Subject: Painting robot for our small-parts cells

We run paint cells inside our customers' factories, charge by the painted part and pay for every repair ourselves. We need a six-axis painting robot arm for small parts, 400 a year.

It carries 5 kg of gun, bracket and hoses, with their centre of mass up to 60 mm ahead of the tool face and 40 mm beside its axis. Reach is 1256 mm from the swing axis to the wrist centre. We need ±150° of swing, at least 160°/s on the three main axes and 300°/s on the wrist axes, and ±0.5 mm repeatability. About one in ten will hang on a wall, where ±50° of swing from the vertical is enough.

The booths are zone 1 for solvent vapour (IEC 60079), with overspray and gun wash everywhere. Each has clean, dry air on 12 mm hose. The controller stands outside, on three-phase 200 V with 1.5 kVA to spare.

Our mounting plates have M16 threads on a 260 mm square and two 12 mm locating pins, 102 mm ahead and 139 mm to the right of the swing axis, and diagonally opposite. Our gun brackets need a 36 h6 spigot with a 20 H6 bore, four M5 threads on a 27.5 mm circle and a 5 H7 pin hole 45° from them. We also need places to fix the gun's hoses along the arm.

Parked, the robot must pass a service door 600 mm wide and 1200 mm high, and the lift table that raises it to its plate takes 125 kg.

Our fitters must be able to change any motor in the booth, within half a shift, without unbolting the robot. Afterwards the old paint programs must run without re-teaching.

Think of a middle-priced machine: we will pay for what saves a repair, not for looks.

**Design reasoning**

**What the gun asks of each joint**

I start with the arm stretched level, because that sizes the shoulder. I allow 15 kg for the lower arm, 19 for the elbow, 8 for the forearm and 3 for the wrist. With the 5 kg load 1.20 m out, the shoulder holds 9.81 × (15×0.26 + 19×0.55 + 8×0.85 + 3×1.06 + 5×1.20) ≈ 300 N m. The elbow holds about 80 N m by the same sum. At the wrist bend, 49 N × 0.152 m is 7.5 N m. The gun's 40 mm side offset puts 2 N m on the last axis.

The swing drive carries no weight on a floor. On a wall it carries nearly everything: the shoulder stands 200 mm ahead of it, so the arm's moment grows to about 400 N m when it is horizontal, and 400 × sin 50° = 306 N m at the edge of the wall range. The turret's own offset adds a little to both.

I split the reach as 200 + 520 + 536 mm. The last figure is the diagonal of a 520 mm forearm set 130 mm above the elbow. Near-equal links let the arm fold to work close to its base.

**Keeping vapour away from six motors**

One way is a flameproof housing round every motor. That puts thick walls at the wrist, where each kilogram loads every other axis, and each housing has joints that a repair can damage. I make the arm itself the enclosure and fill it with the booth's clean air at 0.2 bar over ambient. Ordinary servomotors then sit inside castings or under gasketed covers. Three tubes take air to the dead ends, and it returns through the chambers to the exhaust union. A pressure switch in the rear box drops motor power when pressure is lost.

The pressure loads are small. On the dome over the turret it is at most 0.02 N/mm² × π × 121² = 920 N, or 115 N for each of eight M6 screws. Gaskets are FKM, and the lip seals at the supports, the forearm's root, the trunnion and the tool flange have PTFE lips. The output seals built into the bought reducers have still to be tested with gun wash.

**An arm on one side, cables on the same side**

A lower arm in the middle needs a fork at shoulder and elbow. I set it to one side of the reducers instead. The offset twists it by less than 55 N m, even with the gun bent out sideways, the elbow's 19 kg taken 0.17 m from its middle and the other 16 kg 0.0725 m, and it bolts on from its open side. Its section is about 110 × 85 mm with 8 mm walls. The shoulder's peak of 1020 N m bends it to about 13 MPa at the cover window, so stiffness and casting set the wall, not strength.

The shoulder and elbow motors sit on their axes, which leaves no hole for cables. The harness therefore goes round each joint through a hollow support on the arm's outer side. The support's 80 mm stub runs in a bearing in the arm. It is centred there before its screws are tightened, so the reducer's own bearings fix the axis. Both joints use the same support and teardrop cover.

The swing axis needs its centre for the harness, so its motor stands 72 mm aside and drives a hollow reducer through 22 and 74 teeth. Backlash is 0.18 mm at the 55.5 mm pitch radius. Divided by 36.57 in the reducer, it moves the wrist centre 0.11 mm.

**Motors and reducers**

Top speeds are 185°/s on the main axes and 360, 410 and 500°/s on the wrist. The ratios bring the motors to between 3700 and 5000 rpm.

- Swing: 750 W, 123:1, 240 N m rated and 660 peak. With the arm out, inertia is about 39 kg m², so the peak gives 17 rad/s² and full speed in 0.2 s.
- Shoulder: 1 kW, 153:1, 410 N m rated against 300.
- Elbow: 400 W, 121:1, 130 N m against 80.
- Wrist: three equal 100 W motors, so one spare serves all. They give 19, 10 and 5.4 N m against 7.5, 7.5 and 2 from the load.

The main joints have cycloidal reducers and the wrist has strain-wave units, for low play in little room. Every motor has a brake. The swing brake holds 3.8 × 123 = 467 N m. The edge of the wall range asks at most 306 + 9.81 × 65 × 0.2 × sin 50° = 404, even if all 65 kg of base and turret hung at the shoulder.

Output screws need care in aluminium. An M10 at about 55 kN bears on 106 mm² under its head, which is 519 MPa and would crush the casting. A 4 mm steel ring under all eight heads brings the average to about 130 MPa.

**The wrist**

Motors behind the elbow could drive the wrist through concentric shafts and bevel gears, but a fitter would then have to shim bevels. I put the last motor inside the wrist, in line with the tool. Its tail reaches at most 88 mm from the bend axis, and the fork's root is 120 mm away. The bend motor lies across the forearm and drives by a toothed belt.

The price is live leads across a moving joint. They run as flat ribbons, wound 2½ turns round a hollow trunnion like a clock spring. Their flexing life must be proven on a rig before release. Elsewhere the trunk is clamped on both sides of each joint, with slack loops at the swing and forearm roll axes.

**Stops and zeros**

Swing and elbow stop on 16 mm hard pins in polyurethane sleeves. At peak torque the swing pin takes 660 / 0.168 = 3.9 kN, 12 mm from its root, which bends it to 117 MPa. The lower arm would touch the dome 1.35° past its rear limit, so its soft pads give way to a steel land at 0.8°.

Each joint has a pair of 4 mm holes that a gauge bridges at zero; on the last axis the tool face's 5 mm pin hole takes the place of one. After a motor change the fitter resets the encoder there, so that the programs should stay valid. A battery keeps the count with power off.

**How the pieces are made**

At 400 a year, sand casting in A356-T6 suits the hollow links and domed covers. Die-casting tools would not pay back, and welded boxes have long seams to keep airtight. Casting asks for 1.1° of draft, 3 mm of stock on machined faces and core openings, which become the service windows. The castings are impregnated and leak-tested.

The wrist housing is milled from 6061 and the round housings are turned. Gears are hobbed in 16MnCr5 and case-hardened. The tool flange is C45, its seal track hardened and its fits ground. Flat plates are laser-cut, and gaskets are die-cut. Motors, reducers, bearings, seals and connectors are bought.

**Assembly and repair**

The swing reducer goes under the turret, and both go on the base. Then come the shoulder drive, lower arm, elbow, supports, forearm and wrist. The harness is threaded with bare contacts, which are latched into their plugs afterwards; then the remaining covers close.

Five motors come out under their own covers. The last comes out forwards with its reducer, as one unit on four M3 screws, once its two plugs are pulled under the tail cap. The brakes are in the motors, so the arm must be propped first. It needs bolt-on locks across the joints that carry weight, adjustable to whatever pose a dead motor leaves; their size and seats have still to be worked out.

**Check against the brief**

The joint locks, the wrist stops, the wall drive and the wall stops aren't in the model below yet. The locks and wrist stops hold up its release, the wall drive and stops only that of wall robots.

- Load and reach: met by calculation, 5 kg at 1256 mm.
- Speeds: 185°/s on the main axes and at least 360°/s at the wrist by calculation; to be tested, since the motors then run above their rated 3000 rpm.
- Swing: met on the floor, ±170° against ±150°.
- Wall: partly missed. At full reach the rated 240 N m lasts to ±37° at most. Beyond that the arm may pass through or rest on its brake, but not hover. Only software limits the wall range. The wall robot needs a swing motor and reducer rated above 306 N m plus the turret's share, which has still to be worked out, as has the room for them in base and turret. It also needs hard stops just past ±50°: with the arm horizontal, the brake has only 467 N m against 400. They must take the larger drive's peak torque, so their size and seats have to be worked out after it.
- Repeatability: to be tested.
- Zone 1: to be tested and certified.
- Overspray and gun wash: to be tested on the seals, and on the FKM gaskets and polyurethane stops, since ketones and esters swell both materials. The buyer has to name the solvents.
- Supply: 200 V and the 12 mm air hose met; 1.5 kVA to be tested on a paint cycle, since the motors' ratings add up to 2450 W, and to more on the wall robot.
- Mounting plate: met, with M16 clearance holes on a 260 mm square and 12 mm pin holes 102 mm ahead and 139 mm to the right, and diagonally opposite.
- Gun bracket: met, with a 36 h6 spigot, a 20 H6 bore, four M5 threads on 27.5 mm and a 5 H7 hole 45° from them.
- Hose fixings: met on base, turret, lower arm, elbow, forearm and wrist. The forearm's covers offer only their jacking threads, so its casting has two pads on top, each with two M4 threads for the same clip as the wrist's. They add less than 20 g.
- Door: met, 464 mm wide against 600, and 1047 high against 1200 with the lower arm upright. Unbolted, it could tip in that pose: its centre of mass lies about (15×0.20 + 19×0.23 + 8×0.53 + 3×0.74) / 110 = 0.13 m ahead of the swing axis, and its foot ends at 0.15 m. It must be parked with the lower arm leaned back 40° and the forearm level, which brings this to 0.01 m and the height to 310 + 520 × cos 40° + 217 = 925 mm.
- Lift table: met on the floor robot, 110 kg against 125; to be checked on the wall robot, whose larger swing drive may add only 15 kg.
- Motor change in place: missed at the joints that carry weight, until their locks are worked out; half a shift and unchanged programs to be tested.
- Price: not costed; castings, machining and bought parts have to be priced at 400 a year before release.

Two weak spots stay open. A new harness is slow to thread: the time must be measured, and a plug in the trunk at the elbow worked out if the buyer finds it too long. The three wrist axes have no hard stops, so an overrun could tear the leads inside or the gun's hoses; stops just past ±190°, ±145° and ±360° must be designed before release.

design.py (build123d, millimetres) builds the pieces and their assembly, and ends with product, the parts list, where each made piece names the folder of its shop programs. Its other words: bodies: what moves as one, the first standing still; joins: how the copies of a body hold; joints: a tree, each at 0 in the pose drawn; couples: gears, screws, belts and cables; cables: drawn only; order: each copy with the way it comes from, and how far; show: about six seconds of the product at work; stands: false if it is held, hung or bolted down; mounted: what a wall, door or bench holds; part_of: the larger machine; yearly: how many are made in a year; spec: the ratings, loads, sizes and flows of such a product; drives: what moves each axis; tools: tool points with their payload; unit: two parts of one bought reducer or screw; tolerances: datums, sizes and fits that matter, by piece. Part 1 of 6:

FILE: design.py
"""Each link has its own frame, x forward and z up with the lower arm upright and the forearm level.
An outline is a list of circles (u, v, r) that a band runs round, anticlockwise; a negative r is a hollow.
A profile is a list of corners (r, h), with a third number where the corner is chamfered or rounded."""

import math
from collections import defaultdict
from contextlib import contextmanager
from functools import cache, wraps
from typing import NamedTuple

from build123d import *


# ---- Axes
SHOULDER = (200, 310)
LOWER_ARM, ELBOW_OFFSET, FOREARM, WRIST = 520, 130, 520, 86.5
POSE_L, POSE_U = -34, -17
PAYLOAD = 5

# ---- Foundry, fits and seals
DRAFT, STOCK, PRINT = 1.1, 3, 30
GASKET, SEAM = 1, 0.85  # as cut, as clamped
LEAD, PLAY, PILOT_PLAY, PRESS = 0.5, 0.04, 0.03, 0.08  # pilots of the main reducers and the motors: h7 in H7
RING_FIT, SEAL_FIT = 0.012, 0.2  # a bearing's grip in its seat (N7 small, M7 large); a lip seal's oversize
PIN_FIT, KEY_FIT, BUSH_FIT, BUMPER_FIT = 0.04, 0.02, 0.2, 0.4  # the grip of a stop pin, of a key in its slot, of a slit nylon bush, of a bumper on its pin
PITCH = {2.5: 0.45, 3: 0.5, 4: 0.7, 5: 0.8, 6: 1, 8: 1.25, 10: 1.5, 16: 2}
CLEAR = {2.5: 2.9, 3: 3.4, 4: 4.5, 5: 5.5, 6: 6.6, 8: 9, 10: 11, 16: 18}
HEAD = {2.5: (4.5, 2), 3: (5.5, 2.5), 4: (7, 3), 5: (8.5, 4), 6: (10, 5), 8: (13, 6), 10: (16, 8), 16: (24, 14)}  # ISO 4762: across, key
HEAD_ROOM = {3: 6, 4: 8, 5: 9.5, 6: 11, 8: 14}
SUNK_HEAD = 2.24  # ISO 10642, times the thread

# ---- Stops, output joints and zeros
# The stops of S and U meet 2 degrees past the ranges. They hold the drives' peak torque; a crash from full speed crushes the polyurethane, which is then renewed.
STOP_PIN, STOP_SOCKET, BUMPER = (16, 45), 29, (28, 16)  # S and U: a hard pin deep in the casting, and its sleeve
# The lower arm is 1.35 degrees from the dome at the rear end of its range. So its lug meets a buffer 0.2 degrees past either end, and at 0.8 lies on the steel land beside it.
# Of the peak 1020 N m the buffer, pressed by an eighth, takes 3.6 kN (8 MPa) and the land 7.3 kN (61 MPa on the lug).
L_RANGE, L_OVERRUN = (-65, 120), 0.8
L_STOP, L_LAND, L_STOP_EAR = (17, 16), 8.5, (26, 34)  # a steel arc, wide and thick; its lands
L_BUFFER, L_BUFFER_R, L_BUFFER_PROUD = (25, 20, 8), 104, 1  # along the axis, radial, thick; its middle
L_BUFFER_PLATE, L_BUFFER_EDGE, L_BUFFER_SCREW = 6, 6, (4, 14)  # its steel back; from its edge to its screw
L_LUG_STOCK, L_LUG_CUT, L_LUG_FLOOR = 2, (78, 128, 18, 6.5), -29  # degrees; the cut beside each face: from and to what radius, wide, corner
STOP_LUG_ANGLE = 16  # between the radial faces of the arm's lugs
CLAMP_RING, SHEAR_PIN = (17.5, 4), (8, 20)  # under the heads of the output screws; the dowels of the outputs and the L stop
DIAMOND, DIAMOND_FIT = (0.25, 0.75), 0.015  # the head of an output's dowel, in diameters: its two lands, and its width between the relieved sides; its shank's grip
L_STOP_SLOT = 9  # the length of the slot for the stop's forward dowel
ZERO_HOLE, ZERO_Y = (4, 4), (-8, 24)  # a gauge bridges a pair of these across each joint at its zero

# ---- Base
FOOT, FOOT_CORNER, FOOT_TOP, FOOT_PAD, FOOT_RELIEF = 300, 20, 20, 24, 3
FOOT_DIP, FOOT_GAP, NECK_RELIEF = (-85, 110), 140, 58
ANCHORS, ANCHOR_SEAT, ANCHOR_SPOT, ANCHOR_LONG = 260, 21, 34, 50
DATUM_HOLES, DATUM_D = [(102, -139), (-102, 139)], 12
DATUM_EDGE, DATUM_PAD = 153, (95, 125)  # two milled pads on the foot's edges, in front and on the far side
EARTH, EARTH_SPOT, EARTH_SEAT = (-100, -138), 12, 22.5
EARTH_LUGS = {5: (10, 28, 4.5, 0.8, 2.6), 3: (6, 15, 3, 0.5, 0.5)}  # by their screw: eye, length, barrel, thickness, room under the barrel
DRUM_R, RIM_R, DRUM_TOP = 140, 152, 149
DRUM = [(0, -20), (DRUM_R, -20), (DRUM_R, 113, 6), (RIM_R, 120, 4), (RIM_R, DRUM_TOP + STOCK), (0, DRUM_TOP + STOCK)]
BOX_BACK, BOX_FRONT, BOX_TOP, BOX_WIDE = -334, -218, 165, 260
NECK_TOP, NECK_FOOT, NECK_END, NECK_WIDE, NECK_EDGE = 134, -192, -85, 196, 8
BOX_WALL, BOX_FLOOR, BOX_FRAME = 10, 24, 18  # the frames keep the threads of lid and end plate blind
BOX_PAD, BOX_PAD_SIZE, BOX_PAD_Y, BOX_PAD_PITCH = (-300, 80), (64, 24), 150, 40
S_LUG = [(-180, 125), (-146, 125), (-146, 147), (-180, 147, 4)]
S_LUG_WIDE = 20
DECK_UNDER, DECK_SEAT = 72, 86
REDUCER_ROOM = [(0, 60), (17, 60), (17, 89), (72, 89), (77, 84), (128, 84, 5), (128, 107, 4), (117, 114), (117, 119), (122, 119), (122, DRUM_TOP + STOCK), (158, DRUM_TOP + STOCK), (158, 167), (0, 167)]
CABLE_ROOM = [(0, -10), (66, -10), (66, 24), (128, 24, 5), (128, 74, 5), (77, 74), (72, 69), (0, 69)]
S_OUTLET, S_ZERO = (120, 96), (45, 135, 164)  # angle and height of the grease outlet; angle and heights of the zero holes
LID_AT, LID, LID_WINDOW, LID_THICK = (-275, 0), (110, 250, 10), (74, 214, 10), 15
LID_SCREWS = (46.5, (37, 115))
END_AT, END, END_WINDOW, END_THICK = (0, 83), (260, 160, 8), (224, 118, 10), 15
END_SCREWS = [(y, z) for y in (-75, 0, 75) for z in (14, 153)] + [(y, z) for y in (-121, 121) for z in (42, 124)]
HATCH_AT, HATCH, HATCH_WINDOW, HATCH_SCREWS = (-266, 0), (96, 240, 10), (64, 206, 10), (40, (37, 111))
BELLY, BELLY_WINDOW, BELLY_PCD, BELLY_SEAT, BELLY_THICK = 160, 132, 146, 9, 4
RATING_AT, RATING, RATING_SCREWS, RATING_THICK = (-255, 120), (62, 48, 2), (54, 40), 1

# ---- Inside the rear box
LEAD_INS, LEAD_IN_THREAD = [(75, 62), (-75, 62)], (36, 1.5)  # power, signals
LEAD_IN_HEX, LEAD_IN_NOSE, LEAD_IN_INSIDE = (46, 7), (34, 15), 26
UNIONS, UNION_THREAD, UNION_HEX, UNION_BORE, HOSE = [(0, 77), (0, 47)], (14, 1.5), (19, 13), 8, 12  # purge, exhaust
PURGE_BAR = 0.2  # what the chambers hold over the booth's air
BREATHER_AT, BREATHER = (36, 92), (8, 14, 5)  # across flats, length, thread
PLATE_EARTH, BOX_EARTH = (36, 36), (-305, 15)
SHELF_Z, SHELF_DEEP, SHELF_WIDE, SHELF_LEG, SHELF_THICK, SHELF_BEND = 100, 88, 200, 36, 2, 2
SHELF_SCREWS = [(-85, 126), (0, 126), (85, 126)]
BOX_CLIP, TONGUE = (-155, 36), (28, 8)  # the harness clip's screw, on a tongue of the bracket: width, and length past the screw
BOARD_AT, BOARD, BOARD_SCREWS, BOARD_THICK, STANDOFF = (-280, -36), (62, 122, 3), (52, 112), 1.6, (4.2, 10)
ENCODER_SOCKETS = [(26, y) for y in (-40, -24, -8, 8, 24, 40)]
FEEDER_SOCKET, BATTERY_SOCKET, SWITCH_SOCKET, SOCKET_HIGH = (-20, -30), (-20, 42), (0, 52), 6
BATTERY_AT, BATTERY, BATTERY_SCREWS = (-292, 72), (30, 52, 17), 24
BATTERY_CLIP, BATTERY_BOSS = (40, 1.2), (7, 6)  # length and wall; across and high
TERMINAL_AT, TERMINAL, TERMINAL_SCREWS = (-265, 75), (36, 58, 50), 34
SWITCH_AT, SWITCH, SWITCH_SCREWS = (-264, BREATHER_AT[0]), (24, 16, 16), 14
MANIFOLD_AT, MANIFOLD, MANIFOLD_SCREWS, MANIFOLD_PITCH = (-285, 0), (24, 30, 30), 18, 9

# ---- Turret
TURRET_R, TURRET_TOP, HUB_R, HUB_FACE, SKIRT_UNDER = 140, 291, 110, 138, 152
SKIRT = [(0, 148), (178, 148), (178, 188, 16), (TURRET_R, 207, 14), (TURRET_R, TURRET_TOP + STOCK), (0, TURRET_TOP + STOCK)]
NOSE, NOSE_SLOPE = [(92, 0), (89, 56), (28, 160), (-200, 160), (-200, -160), (28, -160), (89, -56)], 40
TURRET_WALL, TURRET_RIM = 10, 19
TURRET_ROOM = [(0, 180), (116, 180), (128, 169, 4), (160, 169, 4), (160, 185, 4), (130, 199), (130, 268, 5), (121, 277), (121, 300), (0, 300)]
GEAR_ROOM = [(0, HUB_FACE - 20), (116, HUB_FACE - 20), (116, HUB_FACE - STOCK), (89, HUB_FACE - STOCK), (89, 162, 4), (17, 162), (17, 190), (0, 190)]
TURRET_PADS, TURRET_PAD_SIZE, TURRET_PAD_Y, TURRET_PAD_PITCH = [(-50, 243), (0, 243)], (58, 22), 158, 36
SKIRT_PADS, SKIRT_PAD_SIZE, SKIRT_PAD_Y, SKIRT_PAD_PITCH = [(-25, 183), (25, 183)], (42, 20), 185, 20
SKIRT_BAR, SKIRT_BAR_Y = (50, 26, 4), 181
BARREL = [(118, 254, 50), (*SHOULDER, 107)]
BARREL_FACE, BARREL_END, BARREL_WALL, BARREL_RIM = 1, 150, 12, 21
GUSSET, GUSSET_WIDE = [(120, 172), (176, 172, 8), (268, 230), (200, 262), (120, 230)], 105
ARM_SWEEP = 103
S_DOG, S_DOG_SEAT, S_DOG_WIDE = (168, 0), 155, 40
S_DOG_BOSS = [(140, SKIRT_UNDER), (186, SKIRT_UNDER, 2), (186, 192, 8), (140, 192)]
BARREL_PAD, BARREL_PAD_END = (24, 3), 62  # round the grease plug: wide and high
DOME_FLANGE, DOME_TOP, DOME_INSET, DOME_DRAFT, DOME_EDGE, DOME_WALL = 304, 355, 25, 24, 12, 5
DOME_SCREWS = [(x, side * y) for x, y in ((80, 48), (32, 126), (-65, 113), (-122, 45)) for side in (1, -1)]
DOME_BULGE, DOME_BULGE_AT, DOME_BULGE_DRAFT = (64, 66, 22), 89, 13
DOME_PAD, DOME_PAD_AT, DOME_PAD_HIGH = (30, 14), (50, -101), 7
L_CAN, L_CAN_END, L_CAN_INSET, L_CAN_EDGE = [(118, 254, 47), (*SHOULDER, 104)], 234, 17, 24
L_CAN_ANGLES, L_CAN_PCD, L_CAN_LOBE = (-95, -50, -5, 40, 85, 130), 191, [(89, 280), (100, 220)]
CAN_FLANGE, CAN_WALL, CAN_DRAFT = 13, 5, 2

# ---- Supports and teardrop covers: x runs from the joint axis to the side tube
DROP_LENGTH, DROP_BIG, DROP_SMALL = 138, 65, 45
DROP = [(0, 0, DROP_BIG), (DROP_LENGTH, 0, DROP_SMALL)]
L_DROP_ANGLE, U_DROP_ANGLE, L_TUBE_END, U_TUBE_END = 209, 75.5, -174.5, -149
DROP_SCREWS = [(x, side * y) for x, y in ((-39, 40), (38, 50), (108, 39.5)) for side in (1, -1)] + [(174, 0)]
DROP_BOSSES, DROP_BOSS = [(38, 50), (108, -39.5)], (10, 27)
DROP_FLANGE, DROP_HIGH, DROP_INSET, DROP_DRAFT, DROP_EDGE, DROP_WALL = 13, 30.15, 13, 22, 14, 4.5
TRAY_UNDER, TRAY_FLOOR, TRAY_TOP, TRAY_WALL, TRAY_BOSS = 2, 12, 24, 7, 7
TRAY_HUB, STUB_BORE, TUBE_BORE, TUBE_PCD, TUBE_SEAT = 31.5, 64, 44, 62, 10
TUBE_ROOM, TUBE_FLANGE, TUBE_RING, BONDED_SEAL = 35, 22, 48, (6.7, 10, 1)  # the screws lie outside the O-ring and have seals of their own
SUPPORT_BEARING, SUPPORT_SEAL, WEAR_SLEEVE = (80, 100, 10), (80, 100, 10), (0.28, 12)  # 6816
TRAY_CLIP, TRAY_CLIP_SEAT = 69, 18

# ---- Lower arm
ARM = [(0, 0, 80), (48, 70, 40), (-112, 390, 200), (0, LOWER_ARM, 67), (-74, 424, -52), (-142, 150, -120)]
ARM_FAR, ARM_PARTING, ARM_NEAR, ARM_WALL, ARM_EDGE, ARM_MIDDLE = -30, -40, -115, 8, 12, 33
ARM_FACE, OUTPUT_FACE, OUTPUT_SEAT, ARM_BOSS_R, ARM_SHOULDER = -1, -12, -36, 64.5, 94
ARM_PADS, ARM_PAD_SIZE, ARM_PAD_Y, ARM_PAD_PITCH = (135, 370), (76, 22), (-125, -17), 52
ARM_COVER_AT, ARM_COVER, ARM_WINDOW, ARM_COVER_SEAT, ARM_COVER_THICK = (ARM_MIDDLE, 260), (100, 144, 8), (66, 110, 8), -118, 12
ARM_COVER_SCREWS = [(ARM_MIDDLE + x, 260 + z) for x in (-41, 41) for z in (-62, 0, 62)]
ARM_CLIPS, ARM_CLIP_SEAT, ARM_EARTH = (225, 295), -55, (9, 250)
GREASE_Y, GREASE_BOSS = -28, 12
GREASE_WELL, WELL_RING, GREASE_WAY = (44, 20), 46, 6
PORT, PORT_PITCH, PORT_PLUG = (21, 24), 1, 8  # depth of thread and drill, for a DIN 906 plug M10 x 1

# ---- Elbow casing
CASE_BACK, CASE_FRONT, CASE_TOP, CASE_UNDER, CASE_NEAR, CASE_FAR = -15, 115, 196, 64, -62, 120
CASE_CORNERS, CASE_WALL = (32, 10, 35, 44), 9  # near under, far under, far top, near top
CASE_BARREL, CASE_BARREL_WALL, CASE_BARREL_RIM, HUB_SWEEP = [(0, 0, 88), (67, 58, 41)], 11, 20, 82
CASE_BARS, CASE_BAR_SIZE, CASE_BAR_Y, CASE_BAR_TOP, CASE_BAR_PITCH = (9, 62), 20, (-18, 78), 216, 72
TOP_LID_AT, TOP_LID, TOP_LID_SEAT, TOP_LID_THICK, TOP_LID_SCREWS, TOP_LID_WINDOW = (94, 30), (32, 84, 5), 200, 4, (20, 70), (14, 50, 5)
R_GREASE = (92, 16)
U_CAN, U_CAN_END, U_CAN_R, U_CAN_EDGE = [(0, 0, 85), (67, 58, 38)], 215, 68, 16
U_CAN_ANGLES, U_CAN_PCD, U_CAN_LOBE = (-30, -90, -150, 150, 95), 154, [(89, 77)]
U_BUMPER_R, U_BUMPER_ANGLES, U_BUMPER_EAR = 92, (15, 127), (33, 42)
REAR_AT, REAR, REAR_RIM, REAR_FLANGE = (28, 140), (164, 94, 32), 12.5, 12
REAR_BULGE_AT, REAR_BULGE, REAR_END, REAR_DRAFT = (36, 138), (116, 68, 26), -45, 20
REAR_SCREWS = [(-47, 140), (103, 140)] + [(y, z) for y in (-14, 70) for z in (100, 180)]

# ---- Forearm
ROOT_FACE, ROOT_R, ROOT_END = 144, 49, 204
ROOT_WALL, ROOT_BORE, ROOT_SCREW_SEAT, ROOT_ROOM = 160.5, 42, 71, (74, 36)
ACCESS_THREAD, ACCESS_DEEP, ACCESS_PLUG = (8, 1), 11.5, 8  # through the fork's root, in line with each root screw, for it and a straight driver; DIN 906 plugs close them
SIDE = [(206.5, 0, 46.5), (410, -6.5, 40), (546, -20, 18), (532, 0, 40), (546, 20, 18), (410, 6.5, 40)]
SIDE_Y, CROWN, FORK_ROOT, FORK_Y, FORK_CORNER = 50, 3.5, 400, 38, 10
SIDE_SCREWS = [(x, side * z) for x, z in ((185, 33), (246, 41), (308, 41), (408, 41), (487, 34), (558, 22)) for side in (1, -1)]
SIDE_JACKS = [(262, 41), (262, -41), (566, 0)]
SIDE_WIDE, SIDE_EDGE, SIDE_WALL = 128, 6, 3.6
SIDE_HOLLOW = [(209, 0, 30), (250, 0, 35), (400, 0, 35), (528, 0, 22)]
WINDOW = [(209, 0, 30), (250, 0, 35), (380, -25, 10), (380, 25, 10), (250, 0, 35)]
FORE_ROOM, FORE_ROOM_Y = [(178, -20, 14), (215, -30, 12), (380, -30, 12), (380, 30, 12), (215, 30, 12), (178, 20, 14)], 37
SIDE_RELIEF, B_RELIEF, MOTOR_RELIEF = 61, 66, 40  # milled into the covers, over the pulleys and the cable coil
LEDGE, LEDGE_Z, LEDGE_Y = (50, 22, 4), 35, (27, 38.5)
NEAR_LEDGES, LEDGE_SCREWS = [(323, 367, LEDGE_Z), (270, 362, -LEDGE_Z)], 29.5  # from, to, z
CHEEK_TRAY, CHEEK_FLOOR, CHEEK_CLIP = [(385, 0, 22), (490, 0, 22)], 47.5, (440, 10.8)  # the T leads' way over the near cheek
FORE_PADS, FORE_PAD_LONG, FORE_PAD_Y, FORE_PAD_TOP = (240, 360), 16, 17, 56  # on top, between the ways of the drivers for the R housing's screws

# ---- Wrist
WRIST_BACK, WRIST_FRONT, WRIST_SECTION, WRIST_TOP_PITCH = -39, 38, (71, 71, 14), 18
WRIST_ROOM, WRIST_ROOM_AT, WRIST_EARTH = (47.5, 48, 8.5), (-3.25, 0), (25.5, -6)
R_ZERO, B_ZERO = (138, 151), (26, 18, 44, 39)  # x of the zero holes; for B x, y on the wrist, y and z on the cheek
TAIL_END, TAIL_DRAFT, TAIL_EDGE, TAIL_ROOM, TAIL_WALL, TAIL_SEAT = -80, 6, 11, (61, 45, 8), 4.5, 6
TAIL_SCREWS, TAIL_SCALLOP = (52, 58), 3.6
NOSE_D, NOSE_FLANGE, NOSE_SEAM, NOSE_END, NOSE_PCD = 66, 45, 78, 81.5, 64
TOOL_PILOT, TOOL_BORE, TOOL_RECESS, TOOL_PCD, TOOL_DOWEL, TOOL_THREAD = 36, (20, 5), (18, 9), 27.5, (5, 6), 9
TOOL_D, TOOL_BACK, TOOL_SCREW_SEAT, TOOL_PINS, TOOL_PIN, TOOL_SEAL = 45, 67, 74.5, 28, (4, 10), (45, 52, 4)


# ---- Servomotors
class Motor(NamedTuple):
    frame: float
    corner: float  # across the corners of the flange
    flange: float
    stator: float  # where stator, brake and encoder end, behind the flange face
    brake: float
    length: float
    encoder: float
    pilot: float
    pcd: float
    screw: int
    screws: tuple
    collar: float
    shaft: float
    reach: float
    key: int
    tip: int  # thread in the shaft's end
    plug: tuple


BIG_PLUG, SMALL_PLUG, PLUG_TONGUE, PLUG_ASIDE = (18, 22, 24), (8, 9, 12), 3, (-2.5, 5.5)
WRIST_PLUG, WRIST_NOSE, WRIST_PLUG_ASIDE = (8, 10, 12), (6.6, 2, 4.8), (-7, 7)  # the small motor's power plug; its nose: across, width and reach of its key; its place and the encoder plug's, clear of the flange screws
FOUR, TWO = (45, 135, 225, 315), (45, 225)
S_MOTOR = Motor(80, 104, 6, 78, 113, 135, 56, 70, 90, 6, FOUR, 5, 16, 21, 5, 6, BIG_PLUG)
L_MOTOR = Motor(100, 132, 8, 90, 126, 150, 56, 95, 115, 8, FOUR, 5, 19, 40, 6, 6, BIG_PLUG)
U_MOTOR = Motor(60, 80, 6, 70, 102, 126, 44, 50, 70, 5, FOUR, 5, 14, 30, 5, 5, BIG_PLUG)
W_MOTOR = Motor(40, 53, 4, 48, 72, 96, 32, 30, 46, 4, TWO, 3, 8, 17, 3, 3, WRIST_PLUG)
PILOT_HIGH, KEY_HIGH, KEYWAY_DEEP = 2.5, {3: 1.2, 5: 2, 6: 2.5}, {3: 1.4, 5: 2.3, 6: 2.8}  # DIN 6885
KEYWAY_PLAY = 0.05  # D10 in the hubs, which their end screws clamp against the shafts' shoulders
END_WASHERS = {3: (11.4, 2), 6: (22, 6)}  # by their screw: across, thick

# ---- S drive
S_MODULE, S_TEETH, S_REDUCTION, S_MOTOR_ANGLE, S_MOTOR_FACE = 1.5, (22, 74), 36.57, 150, 177
S_PILOT, S_CARRIER, S_CARRIER_PCD, S_CARRIER_TOP = 130, 150, 110, 146
S_SPIGOT, S_FLANGE, S_FLANGE_UNDER, S_CASE_PCD, S_CASE_UNDER = 184, 220, 120, 204, 94
S_SLEEVE, S_SLEEVE_FLANGE, S_GEAR_PCD, S_GEAR_Z, S_ROOF = (43, 50, 100), (76, 142), 66, (151, 161), 165
S_BEARING, S_SEAL, S_TUBE_SEAL = (50, 65, 7), (220, 250, 15), (40, 52, 5)  # 6810
S_SEAL_SEAT, S_TUBE_SEAL_SEAT = 122, 175
S_TUBE, S_TUBE_FLANGE, S_TUBE_PCD, S_TUBE_TOP = (34, 40), (64, 4), 53, 183
S_PINION_Z, S_PINION_HUB, S_PINION_WELL, S_PINION_WAY = (149, 162), 27, 23, 38
S_MOTOR_PAD, S_GREASE = (83, 83, 11), (0, -75)


# ---- L and U drives
class Joint(NamedTuple):
    ratio: int
    flange: float
    thick: float
    pcd: float
    screw: int
    spigot: float
    output: float
    output_pcd: float
    output_screw: int
    hub: float  # radius of the arm's hub
    near: float  # the arm's face toward the support
    lug: tuple  # angle, outer radius
    port: tuple  # angle, outer radius of the grease boss
    plugs: int  # the angle toward which the motor's plugs point
    seal_seat: float  # in the bulkhead; wider than the motor's pilot, which is bored through it
    zero: int  # the angle of the zero holes


L_JOINT = Joint(153, 200, 16, 186, 6, 160, 128, 76, 10, 82, -141, (52.5, 115), (-16, 91), 220, 98, 0)
U_JOINT = Joint(121, 148, 14, 135, 5, 124, 100, 64, 8, 75, -115.5, (-74, 100), (-15, 79), 50, 52, 180)
CASE_PHASE, L_STOP_SCREWS, L_STOP_PINS = 10, (160, 190, 220, 250), (145, 265)
SPIGOT_LONG, SEAT_LONG, BULKHEAD, MOTOR_FACE = 36, 21, 57, 72
INPUT_HUB, INPUT_SHANK, INPUT_STEP, INPUT_TIP, INPUT_SEAL, INPUT_SEAL_Y = 30, 22, 28, -2, (30, 52, 7), 59
RING_CORD, RING_GROOVE = 2, (3, 1.6)

# ---- R drive
R_MODULE, R_TEETH, R_REDUCTION, R_MOTOR_FACE, R_PLUGS = 1, (27, 45), 50, 76, 90
R_CASE, R_CASE_X, R_CASE_PCD, R_OUTPUT, R_OUTPUT_FACE, R_OUTPUT_PCD = 90, (100, 122), 81, 70, 146, 62
R_SHAFT, R_GEAR_X, R_GEAR_PCD, R_CHAMBER, R_FLOOR = (21, 35), (87, 97), 29, 60, 84
R_PINION_HUB, R_SEAL, R_TUBE_SEAL = 16, (70, 85, 8), (20, 26, 4)
R_TUBE, R_TUBE_START, R_TUBE_FLANGE = (17, 20), 72, (46, 4)
R_HOUSING_D, R_HOUSING_FLANGE, R_HOUSING_END, R_HOUSING_R = 100, 126, 143, 57
R_EARS, R_EAR = [(y, z) for y in (-28, 28) for z in (-55, 55)], 8

# ---- B drive
B_REDUCTION, BELT_PITCH, BELT_TEETH, BELT_WIDE, BELT_BACK, B_TEETH = 80, 3, 149, 6, 1, (24, 20)
PITCH_LINE, GROOVE = 0.38, (2, 1.2)  # HTD 3M (ISO 13050 H3M): the groove's width and depth
PULLEY_Y, PULLEY_FLANGE, PULLEY_HUB, PULLEY_WELL = (50.5, 58.5), 0.8, 16, 12
B_CASE, B_SPIGOT, B_CASE_PCD, B_CASE_Y, CHEEK_SEAT = 72, 57, 64, (32, 47), 44
B_OUTPUT, B_OUTPUT_PCD, B_OUTPUT_Y, B_WAVE, B_WAVE_Y, B_ACCESS = 50, 44, (23.5, 43), 36, (25, 32), 9
B_BEARING, B_BEARING_Y, B_SEAL, B_SEAL_Y = (10, 19, 5), (37.5, 45), (12, 22, 4), 33  # 6800
B_SPRING, B_FLOAT, B_CARRIER_HUB, B_GREASE_PCD = (15, 18.7, 0.7), 0.5, 30, 39  # the wave washer, and the gap that it presses in
B_PLATE, B_PLATE_THICK, B_PLATE_SCREWS, B_PLATE_SLOT = (48, 68, 4), 4, (26, 56), 4
TRUNNION_BEARING, TRUNNION_SEAL, TRUNNION_BORE = (25, 37, 7), (25, 32, 4), 19  # 6805
TRUNNION_FLANGE, TRUNNION_SUNK, TRUNNION_PCD = (56, 2.8), 2.5, 34.5
TRUNNION_DRUM, TRUNNION_SLOT, TRUNNION_BUSH = 24, 6.6, 16  # the cable coil's drum, the leads' way through it, its liner's bore
TRUNNION_LANE = -5.5  # that way passes the axis on the tail's side, clear of the purge tube

# ---- T drive
T_REDUCTION, T_MOTOR_FACE, T_SPIGOT, T_CASE, T_CASE_X, T_CASE_PCD, T_CASE_SEAT = 50, 30, 56, 55, (41, 66.5), 48, 60
T_OUTPUT, T_OUTPUT_X, T_WAVE, T_WAVE_X, T_HUB = 40, (55, 69), 38, (44, 54), 14

# ---- Harness
TRUNK_CLIP, CLIP, WRIST_CLIP, CLIP_TAB = (22, 26, 12, 22), (16, 20, 12, 22), (11, 15, 10, 14), 2  # bore as clamped, outside, width, screw from the middle
SPACER, SHORT_SPACER, LONG_SPACER = (5.3, 10), 30, 50
TURRET_CLIP, TURRET_CLIP_SEAT, CASE_CLIP, CASE_CLIP_SEAT, FOREARM_CLIP, FOREARM_EARTH = 36, 178, -32, 75, 282, 350  # how far along the bundle, and the seats' levels
S_BUSH, R_BUSH = (31, 38, 10, 1.5), (14.5, 19, 8, 1)  # in the mouths of the cable tubes: bore, collar, length, collar's thickness
RIBBON, RIBBON_CORES, SADDLE = (7.6, 1.1), 6, (6.3, 8.2, 8, 1)  # the flat leads; their saddle's inside width and height, length, strip
T_PLUG_AT, T_PLUG, T_PLUG_FLANGE, T_PLUG_SCREWS = (344, 21), (28, 8, 17.5), (17, 3), 16
TUNNEL_Z, TRUNK_BEND = 42, 28
COIL_R, COIL_CORNERS, COIL_ENTRY, RIBBON_BEND = (29, 15), 10, 112, 4.5  # the flat coil at B: outer and inner radius, quarter turns, angle where it begins
CORE_BEND = 7  # of the middle of a row of loose cores; the innermost keeps three diameters
SLACK_R, SLACK_X, SLACK_CORNERS = 26, (202, 252), 8  # the slack turns for R


# ======== Sketches, seats and features
def polar(r, angle, at=(0, 0)):
    return at[0] + r * math.cos(math.radians(angle)), at[1] + r * math.sin(math.radians(angle))


def ring(pcd, count, start=0, at=(0, 0)):
    return [polar(pcd / 2, start + 360 * k / count, at) for k in range(count)]


def grid(size, at=(0, 0)):
    return [(at[0] + u * size[0] / 2, at[1] + v * size[1] / 2) for u in (-1, 1) for v in (-1, 1)]


def rows(pattern, at):
    """Two rows of screws, each mirrored about the middle."""
    return [(at[0] + a * pattern[0], at[1] + b * v) for a in (-1, 1) for b in (-1, 1) for v in pattern[1]]


def pair(pitch, at, angle=90):
    return ring(pitch, 2, angle, at)


def band(circles, grow=0):
    """The face inside a band that runs round the circles."""
    spots = [(Vector(u, v), r + grow) for u, v, r in circles]
    runs = []
    for (a, ra), (b, rb) in zip(spots, spots[1:] + spots[:1]):
        along, lean = (b - a).normalized(), (ra - rb) / (b - a).length
        normal = along * lean + Vector(along.Y, -along.X) * math.sqrt(1 - lean**2)
        runs.append((a + normal * ra, b + normal * rb))
    edges = []
    for (p, q), (after, _) in zip(runs, runs[1:] + runs[:1]):
        edges.append(Edge.make_line(p, q))
        if (after - q).length > 1e-6:
            edges.append(Edge.make_tangent_arc(q, q - p, after))
    return Face(Wire(edges))


def corners(points):
    """Each corner of a polygon with its size, the ways to its neighbours, and its angle."""
    spots = [Vector(*p[:2]) for p in points]
    for k, p in enumerate(points):
        back, ahead = (spots[k - 1] - spots[k]).normalized(), (spots[(k + 1) % len(spots)] - spots[k]).normalized()
        yield spots[k], p[2] if len(p) > 2 else 0, back, ahead, math.radians(back.get_angle(ahead))


def rounded(points):
    """A polygon, anticlockwise, with rounded corners."""
    circles = []
    for spot, r, back, ahead, angle in corners(points):
        centre = spot + (back + ahead).normalized() * (r / math.sin(angle / 2)) if r else spot
        circles.append((centre.X, centre.Y, math.copysign(r, ahead.cross(back).Z)))
    return band(circles)


def chamfered(points):
    """The corners of a profile, with its chamfers cut."""
    cut = [(spot + back * c, spot + ahead * c) if c else (spot,) for spot, c, back, ahead, _ in corners(points)]
    return [(p.X, p.Y) for some in cut for p in some]


def disc(d, at=(0, 0)):
    return Face(Wire.make_circle(d / 2, Plane((*at, 0))))


def oblong(size, at=(0, 0), grow=0, angle=0):
    """A rectangle (width, height, corner radius), turned about the origin."""
    w, h, r = size
    spots = [(at[0] + u * (w / 2 - r), at[1] + v * (h / 2 - r), r) for u, v in ((1, -1), (1, 1), (-1, 1), (-1, -1))]
    return band(spots, grow).rotate(Axis.Z, angle)


def slot(size, at, angle=90):
    return band([(*p, size[1] / 2) for p in pair(size[0] - size[1], at, angle)])


def pierced(face, window, points=(), d=0):
    return face.cut(*([window] if window else []), *(disc(d, p) for p in points)).face()


class Seat(NamedTuple):
    """A flat face that looks along an axis. Sketches on it are in (y, z), (x, z) or (x, y)."""

    way: str
    level: float

    @property
    def sign(self):
        return 1 if self.way[0] == "+" else -1

    @property
    def out(self):
        return Vector(*(self.sign * (self.way[1] == axis) for axis in "XYZ"))

    @property
    def paper(self):
        return {"X": Plane.YZ, "Y": Plane.XZ, "Z": Plane.XY}[self.way[1]].location

    @property
    def behind(self):
        return Seat("+-"[self.sign > 0] + self.way[1], self.level)

    def up(self, height):
        return Seat(self.way, self.level + self.sign * height)

    def point(self, u=0, v=0):
        return (self.paper * Pos(u, v)).position + self.out * (self.sign * self.level)

    def at(self, u=0, v=0):
        """A place on the seat, its z pointing out."""
        return Plane(self.point(u, v), x_dir=(0, 1, 0) if self.way[1] == "X" else (1, 0, 0), z_dir=self.out).location

    def own(self, sketch):
        """The sketch as seen from outside, on the XY plane."""
        face = sketch.transformed() if self.paper.z_axis.direction.dot(self.out) > 0 else sketch.mirror(Plane.XZ)
        return face if face.normal_at().Z > 0 else -face


def block(seat, sketch, height, draft=0, edge=0):
    """A sketch extruded from a seat, with draft and a rounded top edge."""
    with BuildPart() as made:
        extrude(seat.own(sketch), height, taper=draft)
        if edge:
            fillet(made.faces().sort_by(Axis.Z)[-1].edges(), edge)
    return made.part.moved(seat.at())


def spun(seat, sketch, at=(0, 0)):
    """A half section (r, h) revolved about the seat's normal; h counts out from the seat."""
    with BuildPart() as made:
        revolve(Plane.XZ * sketch, Axis.Z)
    return made.part.moved(seat.at(*at))


def parted(sketch, near, far, edge=0, parting=0):
    """A body that is drawn from the sand along y, with draft to both sides of the parting."""
    return block(Seat("+Y", parting), sketch, far - parting, DRAFT, edge).fuse(block(Seat("-Y", parting), sketch, parting - near, DRAFT, edge))


def cut(*tools):
    add(list(tools), mode=Mode.SUBTRACT)


def keep(tool):
    add(tool, mode=Mode.INTERSECT)


def blend(part, radius, where=lambda spot: True):
    """Rounds the crease that the last feature made."""
    fillet([edge for edge in part.edges(Select.NEW) if where(edge.center())], radius)


FLAT = Seat("+Z", 0)
_features = []


def machined(make):
    """Keeps the list of a piece's machined features with it, for its programs."""

    @cache
    @wraps(make)
    def piece():
        _features.clear()
        part = make()
        part.features = list(_features)
        return part

    return piece


def mill(seat, sketch, rise=2 * STOCK, what="face"):
    """A milled face or pocket floor: all that stands on the seat inside the sketch."""
    _features.append(dict(kind="mill", seat=seat, sketch=sketch, rise=rise, what=what))
    cut(block(seat, sketch, rise))


def _holes(kind, seat, points, profile, **sizes):
    _features.append(dict(kind=kind, seat=seat, points=list(points), **sizes))
    tool = spun(FLAT, rounded(profile))
    cut(*(tool.moved(seat.at(*p)) for p in points))


def bore(seat, d, depth, at=(0, 0), fit=False, lead=0, rise=0, what="bore"):
    """A round seat with a flat floor. fit: H7."""
    mouth = [(d / 2, -lead), (d / 2 + lead, 0)] if lead else [(d / 2, rise)]
    _holes("bore", seat, [at], [(0, -depth), (d / 2, -depth), *mouth, (0, rise)], d=d, depth=depth, fit=fit, lead=lead, rise=rise, what=what)


def spot(seat, points, d, rise):
    """Counterbores or spot faces, down to the seat."""
    _holes("spot", seat, points, [(0, 0), (d / 2, 0), (d / 2, rise), (0, rise)], d=d, rise=rise)


def ring_groove(seat, inner, at):
    """A face groove for an O-ring of that bore."""
    (wide, deep), middle = RING_GROOVE, (inner + RING_CORD) / 2
    profile = [(middle - wide / 2, -deep), (middle + wide / 2, -deep), (middle + wide / 2, 0), (middle - wide / 2, 0)]
    _holes("ring groove", seat, [at], profile, middle=middle, d=wide, depth=deep)


def drill(seat, points, d, depth, ream=False, sink=0):
    """Holes, full size to depth. sink: across a 90 degree countersink."""
    mouth = [(d / 2, (d - sink) / 2), (sink / 2, 0)] if sink else [(d / 2, 0)]
    _holes("drill", seat, points, [(0, -depth - 0.3 * d), (d / 2, -depth), *mouth, (0, 0)], d=d, depth=depth, ream=ream, sink=sink)


def tap_drill(m, pitch):
    return round(m - pitch + 0.01, 1) if m > 2.5 else m - pitch


def tap(seat, points, m, depth, pitch=None, rise=0):
    """Tapped holes, drilled two and a half pitches deeper than the thread."""
    pitch = pitch or PITCH[m]
    d, floor = tap_drill(m, pitch), depth + 2.5 * pitch
    profile = [(0, -floor - 0.3 * d), (d / 2, -floor), (d / 2, -depth), (m / 2, -depth), (m / 2, rise), (0, rise)]
    _holes("tap", seat, points, profile, m=m, pitch=pitch, d=d, depth=depth, floor=floor, rise=rise)


def screw_holes(seat, points, m, grip, rise):
    """Counterbored holes through a cover that lies on the seat, for heads that bear grip above it."""
    spot(seat.up(grip), points, HEAD_ROOM[m], rise)
    drill(seat.up(grip), points, CLEAR[m], grip + 1)


def port(start, way, depth=0):
    """A grease port, M10 x 1; a narrower way runs on to depth, if one is given."""
    _features.append(dict(kind="port", start=start, way=way, depth=depth))
    d = tap_drill(10, PORT_PITCH)
    mouth = [(0, -PORT[1] - 0.3 * d), (d / 2, -PORT[1]), (d / 2, -PORT[0]), (5, -PORT[0]), (5, 2), (0, 2)]
    onward = [(0, -depth - 0.3 * GREASE_WAY), (GREASE_WAY / 2, -depth), (GREASE_WAY / 2, 0), (0, 0)]
    cut(*(spun(FLAT, rounded(profile)).moved(Plane(start, z_dir=way).location) for profile in ([mouth, onward] if depth else [mouth])))


def askew(start, way, d, depth, m=0):
    """A hole that need face no axis: reamed to d, or drilled to d and tapped m."""
    floor = depth + 2.5 * PITCH[m] if m else depth
    _features.append(dict(kind="askew", start=start, way=way, d=d, depth=depth, floor=floor, m=m))
    thread = [(d / 2, -depth), (m / 2, -depth)] if m else []
    cut(spun(FLAT, rounded([(0, -floor - 0.3 * d), (d / 2, -floor), *thread, (max(d, m) / 2, 2), (0, 2)])).moved(Plane(start, z_dir=way).location))


def spoke(seat, angle):
    """A direction in the seat's sketch."""
    return seat.point(*polar(1, angle)) - seat.point()


def zero_hole(seat, radius, angle, at=(0, 0)):
    askew(seat.point(*polar(radius, angle, at)), spoke(seat, angle), *ZERO_HOLE)


def back_face(seat, d):
    """A round seat behind a wall, cut through that wall's bore."""
    _features.append(dict(kind="back face", seat=seat.behind, d=d))
    cut(block(seat, disc(d), 2 * STOCK))


def slit(seat, ends, wide, rise):
    """A slot through a wall, open at both ends."""
    _features.append(dict(kind="slit", seat=seat, points=ends, wide=wide, rise=rise))
    cut(block(seat, band([(*p, wide / 2) for p in ends]), rise))


def dowel_slot(seat, at, toward, long, depth):
    """A slot through a plate for its second dowel. It points toward the first, and so takes up the error in their distance."""
    wide = SHEAR_PIN[0] + PLAY
    sketch = slot((long, wide), at, math.degrees(math.atan2(toward[1] - at[1], toward[0] - at[0])))
    _features.append(dict(kind="dowel slot", seat=seat, points=[at], sketch=sketch, wide=wide, depth=depth))
    cut(block(seat.behind, sketch, depth))


def stop_socket(seat, at):
    bore(seat, STOP_PIN[0], STOP_SOCKET, at, fit=True, lead=LEAD, what="stop pin's socket")


def turn(profile, seat=FLAT):
    """The turned body of a piece."""
    _features.append(dict(kind="turn", seat=seat, profile=chamfered(profile)))
    add(spun(seat, rounded(chamfered(profile))))


def plate(seat, sketch, thick, edge=0):
    """A piece cut from sheet, lying on the seat; edge rounds its outer edge."""
    _features.append(dict(kind="plate", seat=seat, sketch=sketch, thick=thick))
    if edge:
        _features.append(dict(kind="ease", seat=seat.up(thick), sketch=sketch, r=edge))
    add(block(seat, sketch, thick, edge=edge))


def trim(seat, sketch, depth):
    """An outline milled round the piece, from the seat down."""
    _features.append(dict(kind="trim", seat=seat, sketch=sketch, depth=depth))
    keep(block(seat.up(500).behind, sketch, 1000))


def keyway(shaft, key, low, high):
    """A broached keyway to DIN 6885, toward +x."""
    to, wide = shaft / 2 + KEYWAY_DEEP[key], key + KEYWAY_PLAY
    _features.append(dict(kind="keyway", w=wide, to=to, low=low, high=high))
    cut(block(FLAT.up(low), rounded([(0, -wide / 2), (to, -wide / 2), (to, wide / 2), (0, wide / 2)]), high - low))


def teeth(module, count, low, high):
    """Hobbed involute teeth, 20 degrees, with one tooth on +x."""
    backlash = 0.06 * module
    _features.append(dict(kind="teeth", module=module, count=count, low=low, high=high, backlash=backlash))
    pitch, angle = module * count / 2, math.radians(20)
    base, root, tip = pitch * math.cos(angle), pitch - 1.25 * module, pitch + 1.1 * module
    involute = lambda r: math.tan(a := math.acos(min(base / r, 1))) - a
    half = lambda r: math.degrees((math.pi * module / 2 + backlash) / (2 * pitch) - involute(pitch) + involute(r))
    start = max(base, root)
    flanks = [[polar(r, side * half(r)) for r in (start, pitch, tip)] for side in (-1, 1)]
    feet = [polar(root, side * half(start)) for side in (-1, 1)]
    edges = [Edge.make_three_point_arc(*f) for f in flanks] + [Edge.make_line(flanks[0][2], flanks[1][2]), Edge.make_line(*feet)]
    edges += [Edge.make_line(foot, f[0]) for foot, f in zip(feet, flanks) if root < base]
    gap = block(FLAT.up(low), Face(Wire(edges)), high - low)
    cut(*(gap.rotate(Axis.Z, 360 * (k + 0.5) / count) for k in range(count)))


# ======== Base
FLOOR, DRUM_SEAT, LID_SEAT, END_SEAT = Seat("-Z", 0), Seat("+Z", DRUM_TOP), Seat("+Z", BOX_TOP), Seat("-X", BOX_BACK)
BELLY_FACE, DECK, DECK_BELOW = Seat("-Z", BELLY_SEAT), Seat("+Z", DECK_SEAT), Seat("-Z", DECK_UNDER)
ANCHOR_FACE, EARTH_FACE, RATING_FACE = Seat("+Z", ANCHOR_SEAT), Seat("+Z", EARTH_SEAT), Seat("-Y", -BOX_WIDE / 2)
LID_HOLES, HATCH_HOLES, BELLY_HOLES = rows(LID_SCREWS, LID_AT), rows(HATCH_SCREWS, HATCH_AT), ring(BELLY_PCD, 6)
S_CARRIER_HOLES, S_TUBE_HOLES = ring(S_CARRIER_PCD, 8, 22.5), ring(S_TUBE_PCD, 4, 45)
S_SHEAR_PIN, BOX_EARTH_FACE = polar(S_CARRIER_PCD / 2, 0), Seat("+Z", BOX_FLOOR - 1.5)
ANCHOR_HOLES, RATING_HOLES = grid((ANCHORS, ANCHORS)), grid(RATING_SCREWS, RATING_AT)


def sides(y):
    return Seat("-Y", -y), Seat("+Y", y)


def pad(seat, sketch, root):
    """A drafted pad that stands out to the seat from root below it."""
    add(block(seat.up(-root), sketch, root, 3, edge=2))


def box_body(inset, back, floor, edge):
    """The rear box and its neck; with an inset, the room in them."""
    top, neck, front = BOX_TOP + 2 * STOCK - 2 * inset, NECK_TOP - inset, BOX_FRONT + STOCK - inset
    side = [(back, floor), (NECK_END + inset, floor), (NECK_END + inset, neck), (NECK_FOOT - inset / 2, neck, 14), (front, top - 12, 8), (front, top), (back, top)]
    wide, narrow = BOX_WIDE / 2 - inset, NECK_WIDE / 2 - inset
    plan = [(back - 9, -wide), (BOX_FRONT, -wide, 80), (NECK_END + 5, -narrow), (NECK_END + 5, narrow), (BOX_FRONT, wide, 80), (back - 9, wide)]
    with BuildPart() as body:
        add(parted(rounded(side), -BOX_WIDE, BOX_WIDE) if not inset else block(Seat("+Y", -BOX_WIDE), rounded(side), 2 * BOX_WIDE))
        keep(block(Seat("+Z", floor - 9), rounded(plan), 2 * BOX_TOP))
        upper = [e for e in body.edges() if abs(e.center().Y) > narrow - 1 and neck - 4 < e.center().Z < top - 11 and e.center().X > front and e.bounding_box().size.X > 1]
        fillet(upper, edge)
    return body.part


@cache
def base_skin():
    half, under = FOOT / 2, -2 * STOCK
    foot = [(-half - 3, under), (half + 3, under), (half + 3, FOOT_PAD + 3, 5), (FOOT_DIP[1] + 3, FOOT_PAD + 3, 3), (FOOT_DIP[1] - 5, FOOT_TOP + 2, 6),
            (FOOT_DIP[0] + 8, FOOT_TOP + 2, 6), (FOOT_DIP[0], FOOT_PAD + 3, 3), (-half - 3, FOOT_PAD + 3, 5)]
    with BuildPart() as skin:
        add(box_body(0, BOX_BACK - 2 * STOCK, under, NECK_EDGE))
        add(spun(FLAT, rounded(DRUM)))
        blend(skin, 5, lambda p: p.Z > 0)
        add(parted(rounded(foot), -half, half) & block(Seat("+Z", 2 * under), oblong((FOOT + 8, FOOT, FOOT_CORNER + 4)), 3 * FOOT_PAD))
        blend(skin, 4, lambda p: p.Z > 0)
        edge = DATUM_EDGE + STOCK
        add(parted(rounded([(half - 3, under), (edge + 2, under), (edge + 2, FOOT_PAD + 1), (half - 3, FOOT_PAD + 1)]), -DATUM_PAD[1], 2))
        add(block(Seat("+Y", half - 2), rounded([(-DATUM_PAD[1], under), (-DATUM_PAD[0], under), (-DATUM_PAD[0], FOOT_TOP + 2), (-DATUM_PAD[1], FOOT_TOP + 2)]), edge - half + 2, DRAFT))
        add(parted(rounded(S_LUG), -S_LUG_WIDE / 2, S_LUG_WIDE / 2))
        blend(skin, 2.5)
        for side in sides(BOX_PAD_Y):
            pad(side, slot(BOX_PAD_SIZE, BOX_PAD), BOX_PAD_Y - BOX_WIDE / 2 + 2)
            blend(skin, 3)
        cut(block(FLOOR.up(STOCK), oblong((3 * FOOT, 2 * FOOT, 9)), FOOT_TOP))
    return skin.part


@cache
def base_room():
    with BuildPart() as room:
        add(box_body(BOX_WALL, BOX_BACK + BOX_FRAME, BOX_FLOOR, 4))
        cut(block(LID_SEAT.behind, oblong(LID, LID_AT, 9), BOX_FRAME))
        cut(block(Seat("+Z", DECK_UNDER + 2), disc(2 * DRUM_R - 2), BOX_TOP))
        add([spun(FLAT, rounded(CABLE_ROOM)), spun(FLAT, rounded(REDUCER_ROOM))])
        add(block(END_SEAT.up(-30), oblong(END_WINDOW, END_AT), 30 + PRINT))
        add(block(LID_SEAT.up(-30), oblong(LID_WINDOW, LID_AT), 30 + PRINT))
        add(block(FLOOR.up(-30), oblong(HATCH_WINDOW, HATCH_AT), 30 + 2 * STOCK))
    return room.part

@machined
def make_base():
    with BuildPart() as base:
        add(base_skin())
        cut(base_room())
        mill(LID_SEAT, oblong((LID[0] + 30, BOX_WIDE + 20, 10), LID_AT), 9, "lid seat")
        mill(DRUM_SEAT, disc(2 * RIM_R + 4), what="drum rim")
        bore(DRUM_SEAT, S_SEAL[1], DRUM_TOP - S_SEAL_SEAT, fit=True, lead=1, what="S seal seat")
        bore(DECK.up(STOCK), S_PILOT, STOCK, fit=True, lead=LEAD, what="S reducer pilot")
        bore(DECK, S_TUBE[1], DECK_SEAT - DECK_UNDER + 4, fit=True, what="cable tube pilot")
        drill(DECK, S_CARRIER_HOLES, CLEAR[8], DECK_SEAT - DECK_UNDER + 4)
        drill(DECK, [S_SHEAR_PIN], SHEAR_PIN[0], DECK_SEAT - DECK_UNDER + 4, ream=True)
        zero_hole(Seat("+Z", S_ZERO[1]), RIM_R, S_ZERO[0])
        spot(BOX_EARTH_FACE, [BOX_EARTH], EARTH_SPOT, STOCK)
        tap(LID_SEAT, LID_HOLES, 6, 11)
        spot(ANCHOR_FACE, ANCHOR_HOLES, ANCHOR_SPOT, 9)
        mill(FLOOR, oblong((3 * FOOT, 2 * FOOT, 10)), what="foot")
        relief = FLOOR.up(-FOOT_RELIEF)
        mill(relief, oblong((FOOT_GAP, FOOT + 30, 11)), what="relief between the pads")
        mill(relief, oblong((FOOT + 60, FOOT_GAP, 11)), what="relief between the pads")
        mill(relief, oblong((NECK_RELIEF, FOOT + 30, 11), (-(FOOT + NECK_RELIEF) / 2, 0)), what="relief under the neck")
        beside, tall = Seat("-Z", FOOT_PAD + 5), FOOT_PAD + 5 + STOCK
        mill(beside, oblong((24, FOOT - 40, 11), (FOOT / 2 + 12, FOOT / 2 - 24 - DATUM_PAD[0])), tall, "front edge")
        mill(beside, oblong((24, 70, 11), (DATUM_EDGE + 12, -sum(DATUM_PAD) / 2)), tall, "front datum pad")
        mill(beside, oblong((70, 24, 11), (-sum(DATUM_PAD) / 2, DATUM_EDGE + 12)), tall, "side datum pad")
        bore(FLOOR, BELLY + 1, BELLY_SEAT, what="bottom cover recess")
        mill(BELLY_FACE, oblong(HATCH, HATCH_AT, 0.5), BELLY_SEAT, "blanking plate recess")
        bore(DECK_BELOW.up(STOCK), BELLY_WINDOW - 4, STOCK, what="screw seat under the deck")
        tap(BELLY_FACE, BELLY_HOLES + HATCH_HOLES, 4, 9)
        tap(BELLY_FACE, [BOX_EARTH], 5, BOX_FLOOR - BELLY_SEAT + 1)  # right through; the blanking plate's gasket closes it
        tap(DECK_BELOW, S_TUBE_HOLES, 4, 8)
        drill(FLOOR, ANCHOR_HOLES, CLEAR[16], ANCHOR_SEAT + 1)
        drill(FLOOR, DATUM_HOLES, DATUM_D, FOOT_PAD + 3, ream=True)
        mill(END_SEAT, oblong((2 * BOX_WIDE, 2 * BOX_TOP, 10), END_AT), 9, "end plate seat")
        tap(END_SEAT, END_SCREWS, 6, 11)
        spot(EARTH_FACE, [EARTH], EARTH_SPOT, 6)
        tap(EARTH_FACE, [EARTH], 5, 10)
        for side in sides(BOX_PAD_Y):
            tap(side, pair(BOX_PAD_PITCH, BOX_PAD), 6, 12)
        tap(RATING_FACE, RATING_HOLES, 2.5, 5)
        port(*base_port())
    return base.part


def base_port():
    """The grease outlet of the S reducer's chamber."""
    way = Vector(*polar(1, S_OUTLET[0]))
    return Vector(0, 0, S_OUTLET[1]) + way * (DRUM_R - 0.5), way


# ======== Turret
TURRET_SEAT, HUB_SEAT, S_MOTOR_SEAT, S_DOG_FACE = Seat("+Z", TURRET_TOP), Seat("-Z", HUB_FACE), Seat("+Z", S_MOTOR_FACE), Seat("-Z", S_DOG_SEAT)
BARREL_SEAT, CAN_SEAT, MOTOR_SEAT = Seat("-Y", BARREL_FACE), Seat("+Y", BARREL_END), Seat("+Y", MOTOR_FACE)
L_TUBE, U_TUBE = polar(DROP_LENGTH, L_DROP_ANGLE, SHOULDER), polar(DROP_LENGTH, U_DROP_ANGLE)
S_CENTRES = S_MODULE * sum(S_TEETH) / 2
S_MOTOR_AT, S_CASE_HOLES = polar(S_CENTRES, S_MOTOR_ANGLE), ring(S_CASE_PCD, 12)
L_CAN_HOLES = [polar(L_CAN_PCD / 2, a, SHOULDER) for a in L_CAN_ANGLES] + L_CAN_LOBE
TURRET_TURN = (L_TUBE[0], -42)  # where the harness turns into the side tube
TURRET_RUN = math.degrees(math.atan2(TURRET_TURN[1], TURRET_TURN[0]))
TURRET_CLIP_FACE, TURRET_CLIP_HOLE = Seat("+Z", TURRET_CLIP_SEAT), polar(TRUNK_CLIP[3], TURRET_RUN - 90, polar(TURRET_CLIP, TURRET_RUN))


def motor_holes(motor, at=(0, 0), angle=0):
    return [polar(motor.pcd / 2, a + angle, at) for a in motor.screws]


def case_holes(joint, at=(0, 0)):
    return ring(joint.pcd, 12, CASE_PHASE, at)


def nose(grow):
    """The turret's front in plan: a blunt nose between two chamfers."""
    with BuildSketch() as plan:
        add(rounded(NOSE))
        if grow:
            offset(amount=grow, kind=Kind.INTERSECTION)
    return plan.face()


def dome_outline(grow=0, corner=20):
    with BuildSketch() as plan:
        Circle(TURRET_R + grow)
        add(nose(grow), mode=Mode.INTERSECT)
        fillet([v for v in plan.vertices() if v.X > 0 and abs(v.Y) > 1], corner)
    return plan.face()


def sloped_nose(grow):
    """All that lies behind the nose, which spreads down into the skirt."""
    low = SKIRT[0][1] - 5
    spread = (TURRET_TOP - low) * math.tan(math.radians(NOSE_SLOPE))
    return block(Seat("+Z", low), nose(spread + grow), TURRET_TOP - low + 10, NOSE_SLOPE)


def side_tube(at, start, end):
    """The tube that carries the harness out to a support."""
    long = start - end + STOCK
    return block(Seat("-Y", start), disc(2 * (DROP_SMALL + long * math.tan(math.radians(DRAFT))), at), long, DRAFT)


def barrel(outline):
    """The housing of a reducer and its motor, with stock on both ends."""
    return block(BARREL_SEAT.up(STOCK).behind, band(outline), BARREL_END - BARREL_FACE + 2 * STOCK, DRAFT)


def side_tube_room(at, start, end):
    wide = block(Seat("-Y", start), disc(2 * TUBE_ROOM, at), start - end - TUBE_FLANGE, edge=6)
    return wide.fuse(block(Seat("-Y", start), disc(TUBE_BORE, at), start - end + PRINT))


def reducer_room(joint, motor, at):
    """Seat and grease chamber of a cycloidal reducer, with stock, and the way to its motor."""
    flange, seat, wide = joint.flange / 2 - STOCK, joint.spigot / 2 - STOCK, joint.spigot / 2 + (joint.flange - joint.spigot) / 3
    step = BARREL_FACE + joint.thick - STOCK
    profile = [(0, -PRINT), (flange, -PRINT), (flange, step), (seat, step), (seat, step + STOCK + SEAT_LONG), (wide, step + STOCK + SEAT_LONG + 2, 4),
               (wide, BULKHEAD, 4), (motor.pilot / 2 - STOCK, BULKHEAD), (motor.pilot / 2 - STOCK, MOTOR_FACE + 9), (0, MOTOR_FACE + 9)]
    return spun(Seat("+Y", 0), rounded(profile), at)


def motor_room(outline, wall, rim):
    start = MOTOR_SEAT.up(STOCK)
    wide = block(CAN_SEAT.up(-16).behind, band(outline, -wall), BARREL_END - 16 - start.level, edge=5)
    return wide.fuse(block(CAN_SEAT.up(-20), band(outline, -rim), 20 + PRINT))


def machine_joint(joint, motor, at, outline, can_holes):
    """The seats of a cycloidal reducer, its motor and the motor's cover. Both pilots are finished in one holding, from the reducer's side."""
    flange, bulkhead = BARREL_SEAT.up(-joint.thick), Seat("-Y", INPUT_SEAL_Y)
    shoulder = bulkhead.up(-INPUT_SEAL[2])
    mill(CAN_SEAT, band(outline, 1), what="motor cover seat")
    bore(MOTOR_SEAT.up(STOCK), motor.corner + 4, STOCK, at, what="motor face")
    bore(MOTOR_SEAT, motor.pilot - 0.8, MOTOR_FACE - shoulder.level + 1, at, lead=LEAD + 0.4, what="motor pilot, roughed")
    tap(MOTOR_SEAT, motor_holes(motor, at, joint.plugs), motor.screw, MOTOR_FACE - BULKHEAD + 3)
    tap(CAN_SEAT, can_holes, 6, 11)
    mill(BARREL_SEAT, disc(joint.flange + 5, at), what="reducer face")
    bore(BARREL_SEAT, joint.flange + 1, joint.thick, at, what="reducer flange seat")
    bore(flange, joint.spigot, SEAT_LONG + 2, at, fit=True, lead=LEAD, what="reducer pilot")
    bore(bulkhead.up(STOCK), joint.seal_seat + 10, STOCK, at, what="bulkhead face")
    bore(bulkhead, joint.seal_seat, INPUT_SEAL[2], at, fit=True, lead=LEAD, what="input seal seat")
    bore(shoulder, motor.pilot, MOTOR_FACE - shoulder.level, at, fit=True, what="motor pilot")
    tap(flange, case_holes(joint, at), joint.screw, 2.5 * joint.screw + 2)
    zero_hole(Seat("+Y", ZERO_Y[1]), max(r for _, _, r in outline) - 0.5, joint.zero, at)


def machine_tube_end(at, end, angle):
    seat = Seat("-Y", end)
    mill(seat, disc(2 * DROP_SMALL + 4, at), what="support seat")
    ring_groove(seat, TUBE_RING, at)
    tap(seat, ring(TUBE_PCD, 4, angle + 45, at), 6, 13)


@cache
def turret_skin():
    with BuildPart() as skin:
        add(spun(FLAT, rounded(SKIRT)))
        keep(sloped_nose(0))
        keep(parted(rounded([(-250, SKIRT_UNDER), (250, SKIRT_UNDER), (250, 400), (-250, 400)]), -200, 200))
        add(block(HUB_SEAT.behind.up(-STOCK), disc(2 * HUB_R), 35))
        add(side_tube(L_TUBE, -20, L_TUBE_END))
        blend(skin, 3)
        add(block(Seat("-Y", 0), disc(2 * DROP_SMALL + 9, L_TUBE), 21, 3))
        cut(block(Seat("-Y", -200).behind, disc(2 * ARM_SWEEP + 8, SHOULDER), 200, DRAFT))
        add(barrel(BARREL))
        add(block(BARREL_SEAT.up(STOCK).behind, rounded(GUSSET), GUSSET_WIDE, DRAFT + 1))
        add(parted(rounded(S_DOG_BOSS), -S_DOG_WIDE / 2, S_DOG_WIDE / 2))
        crest = oblong((BARREL_PAD[0], 16, 3), (SHOULDER[0], SHOULDER[1] + BARREL[1][2] + BARREL_PAD[1] - 8))
        add(block(BARREL_SEAT.up(STOCK).behind, crest, BARREL_PAD_END - BARREL_FACE + STOCK, DRAFT, 1.5))
        for side in sides(TURRET_PAD_Y):
            for at in TURRET_PADS:
                pad(side, slot(TURRET_PAD_SIZE, at), 33)
                blend(skin, 3)
        for side, bar in zip(sides(SKIRT_PAD_Y), sides(SKIRT_BAR_Y)):
            pad(bar, oblong(SKIRT_BAR, (0, SKIRT_PADS[0][1])), 30)
            for at in SKIRT_PADS:
                pad(side, slot(SKIRT_PAD_SIZE, at), 44)
    return skin.part
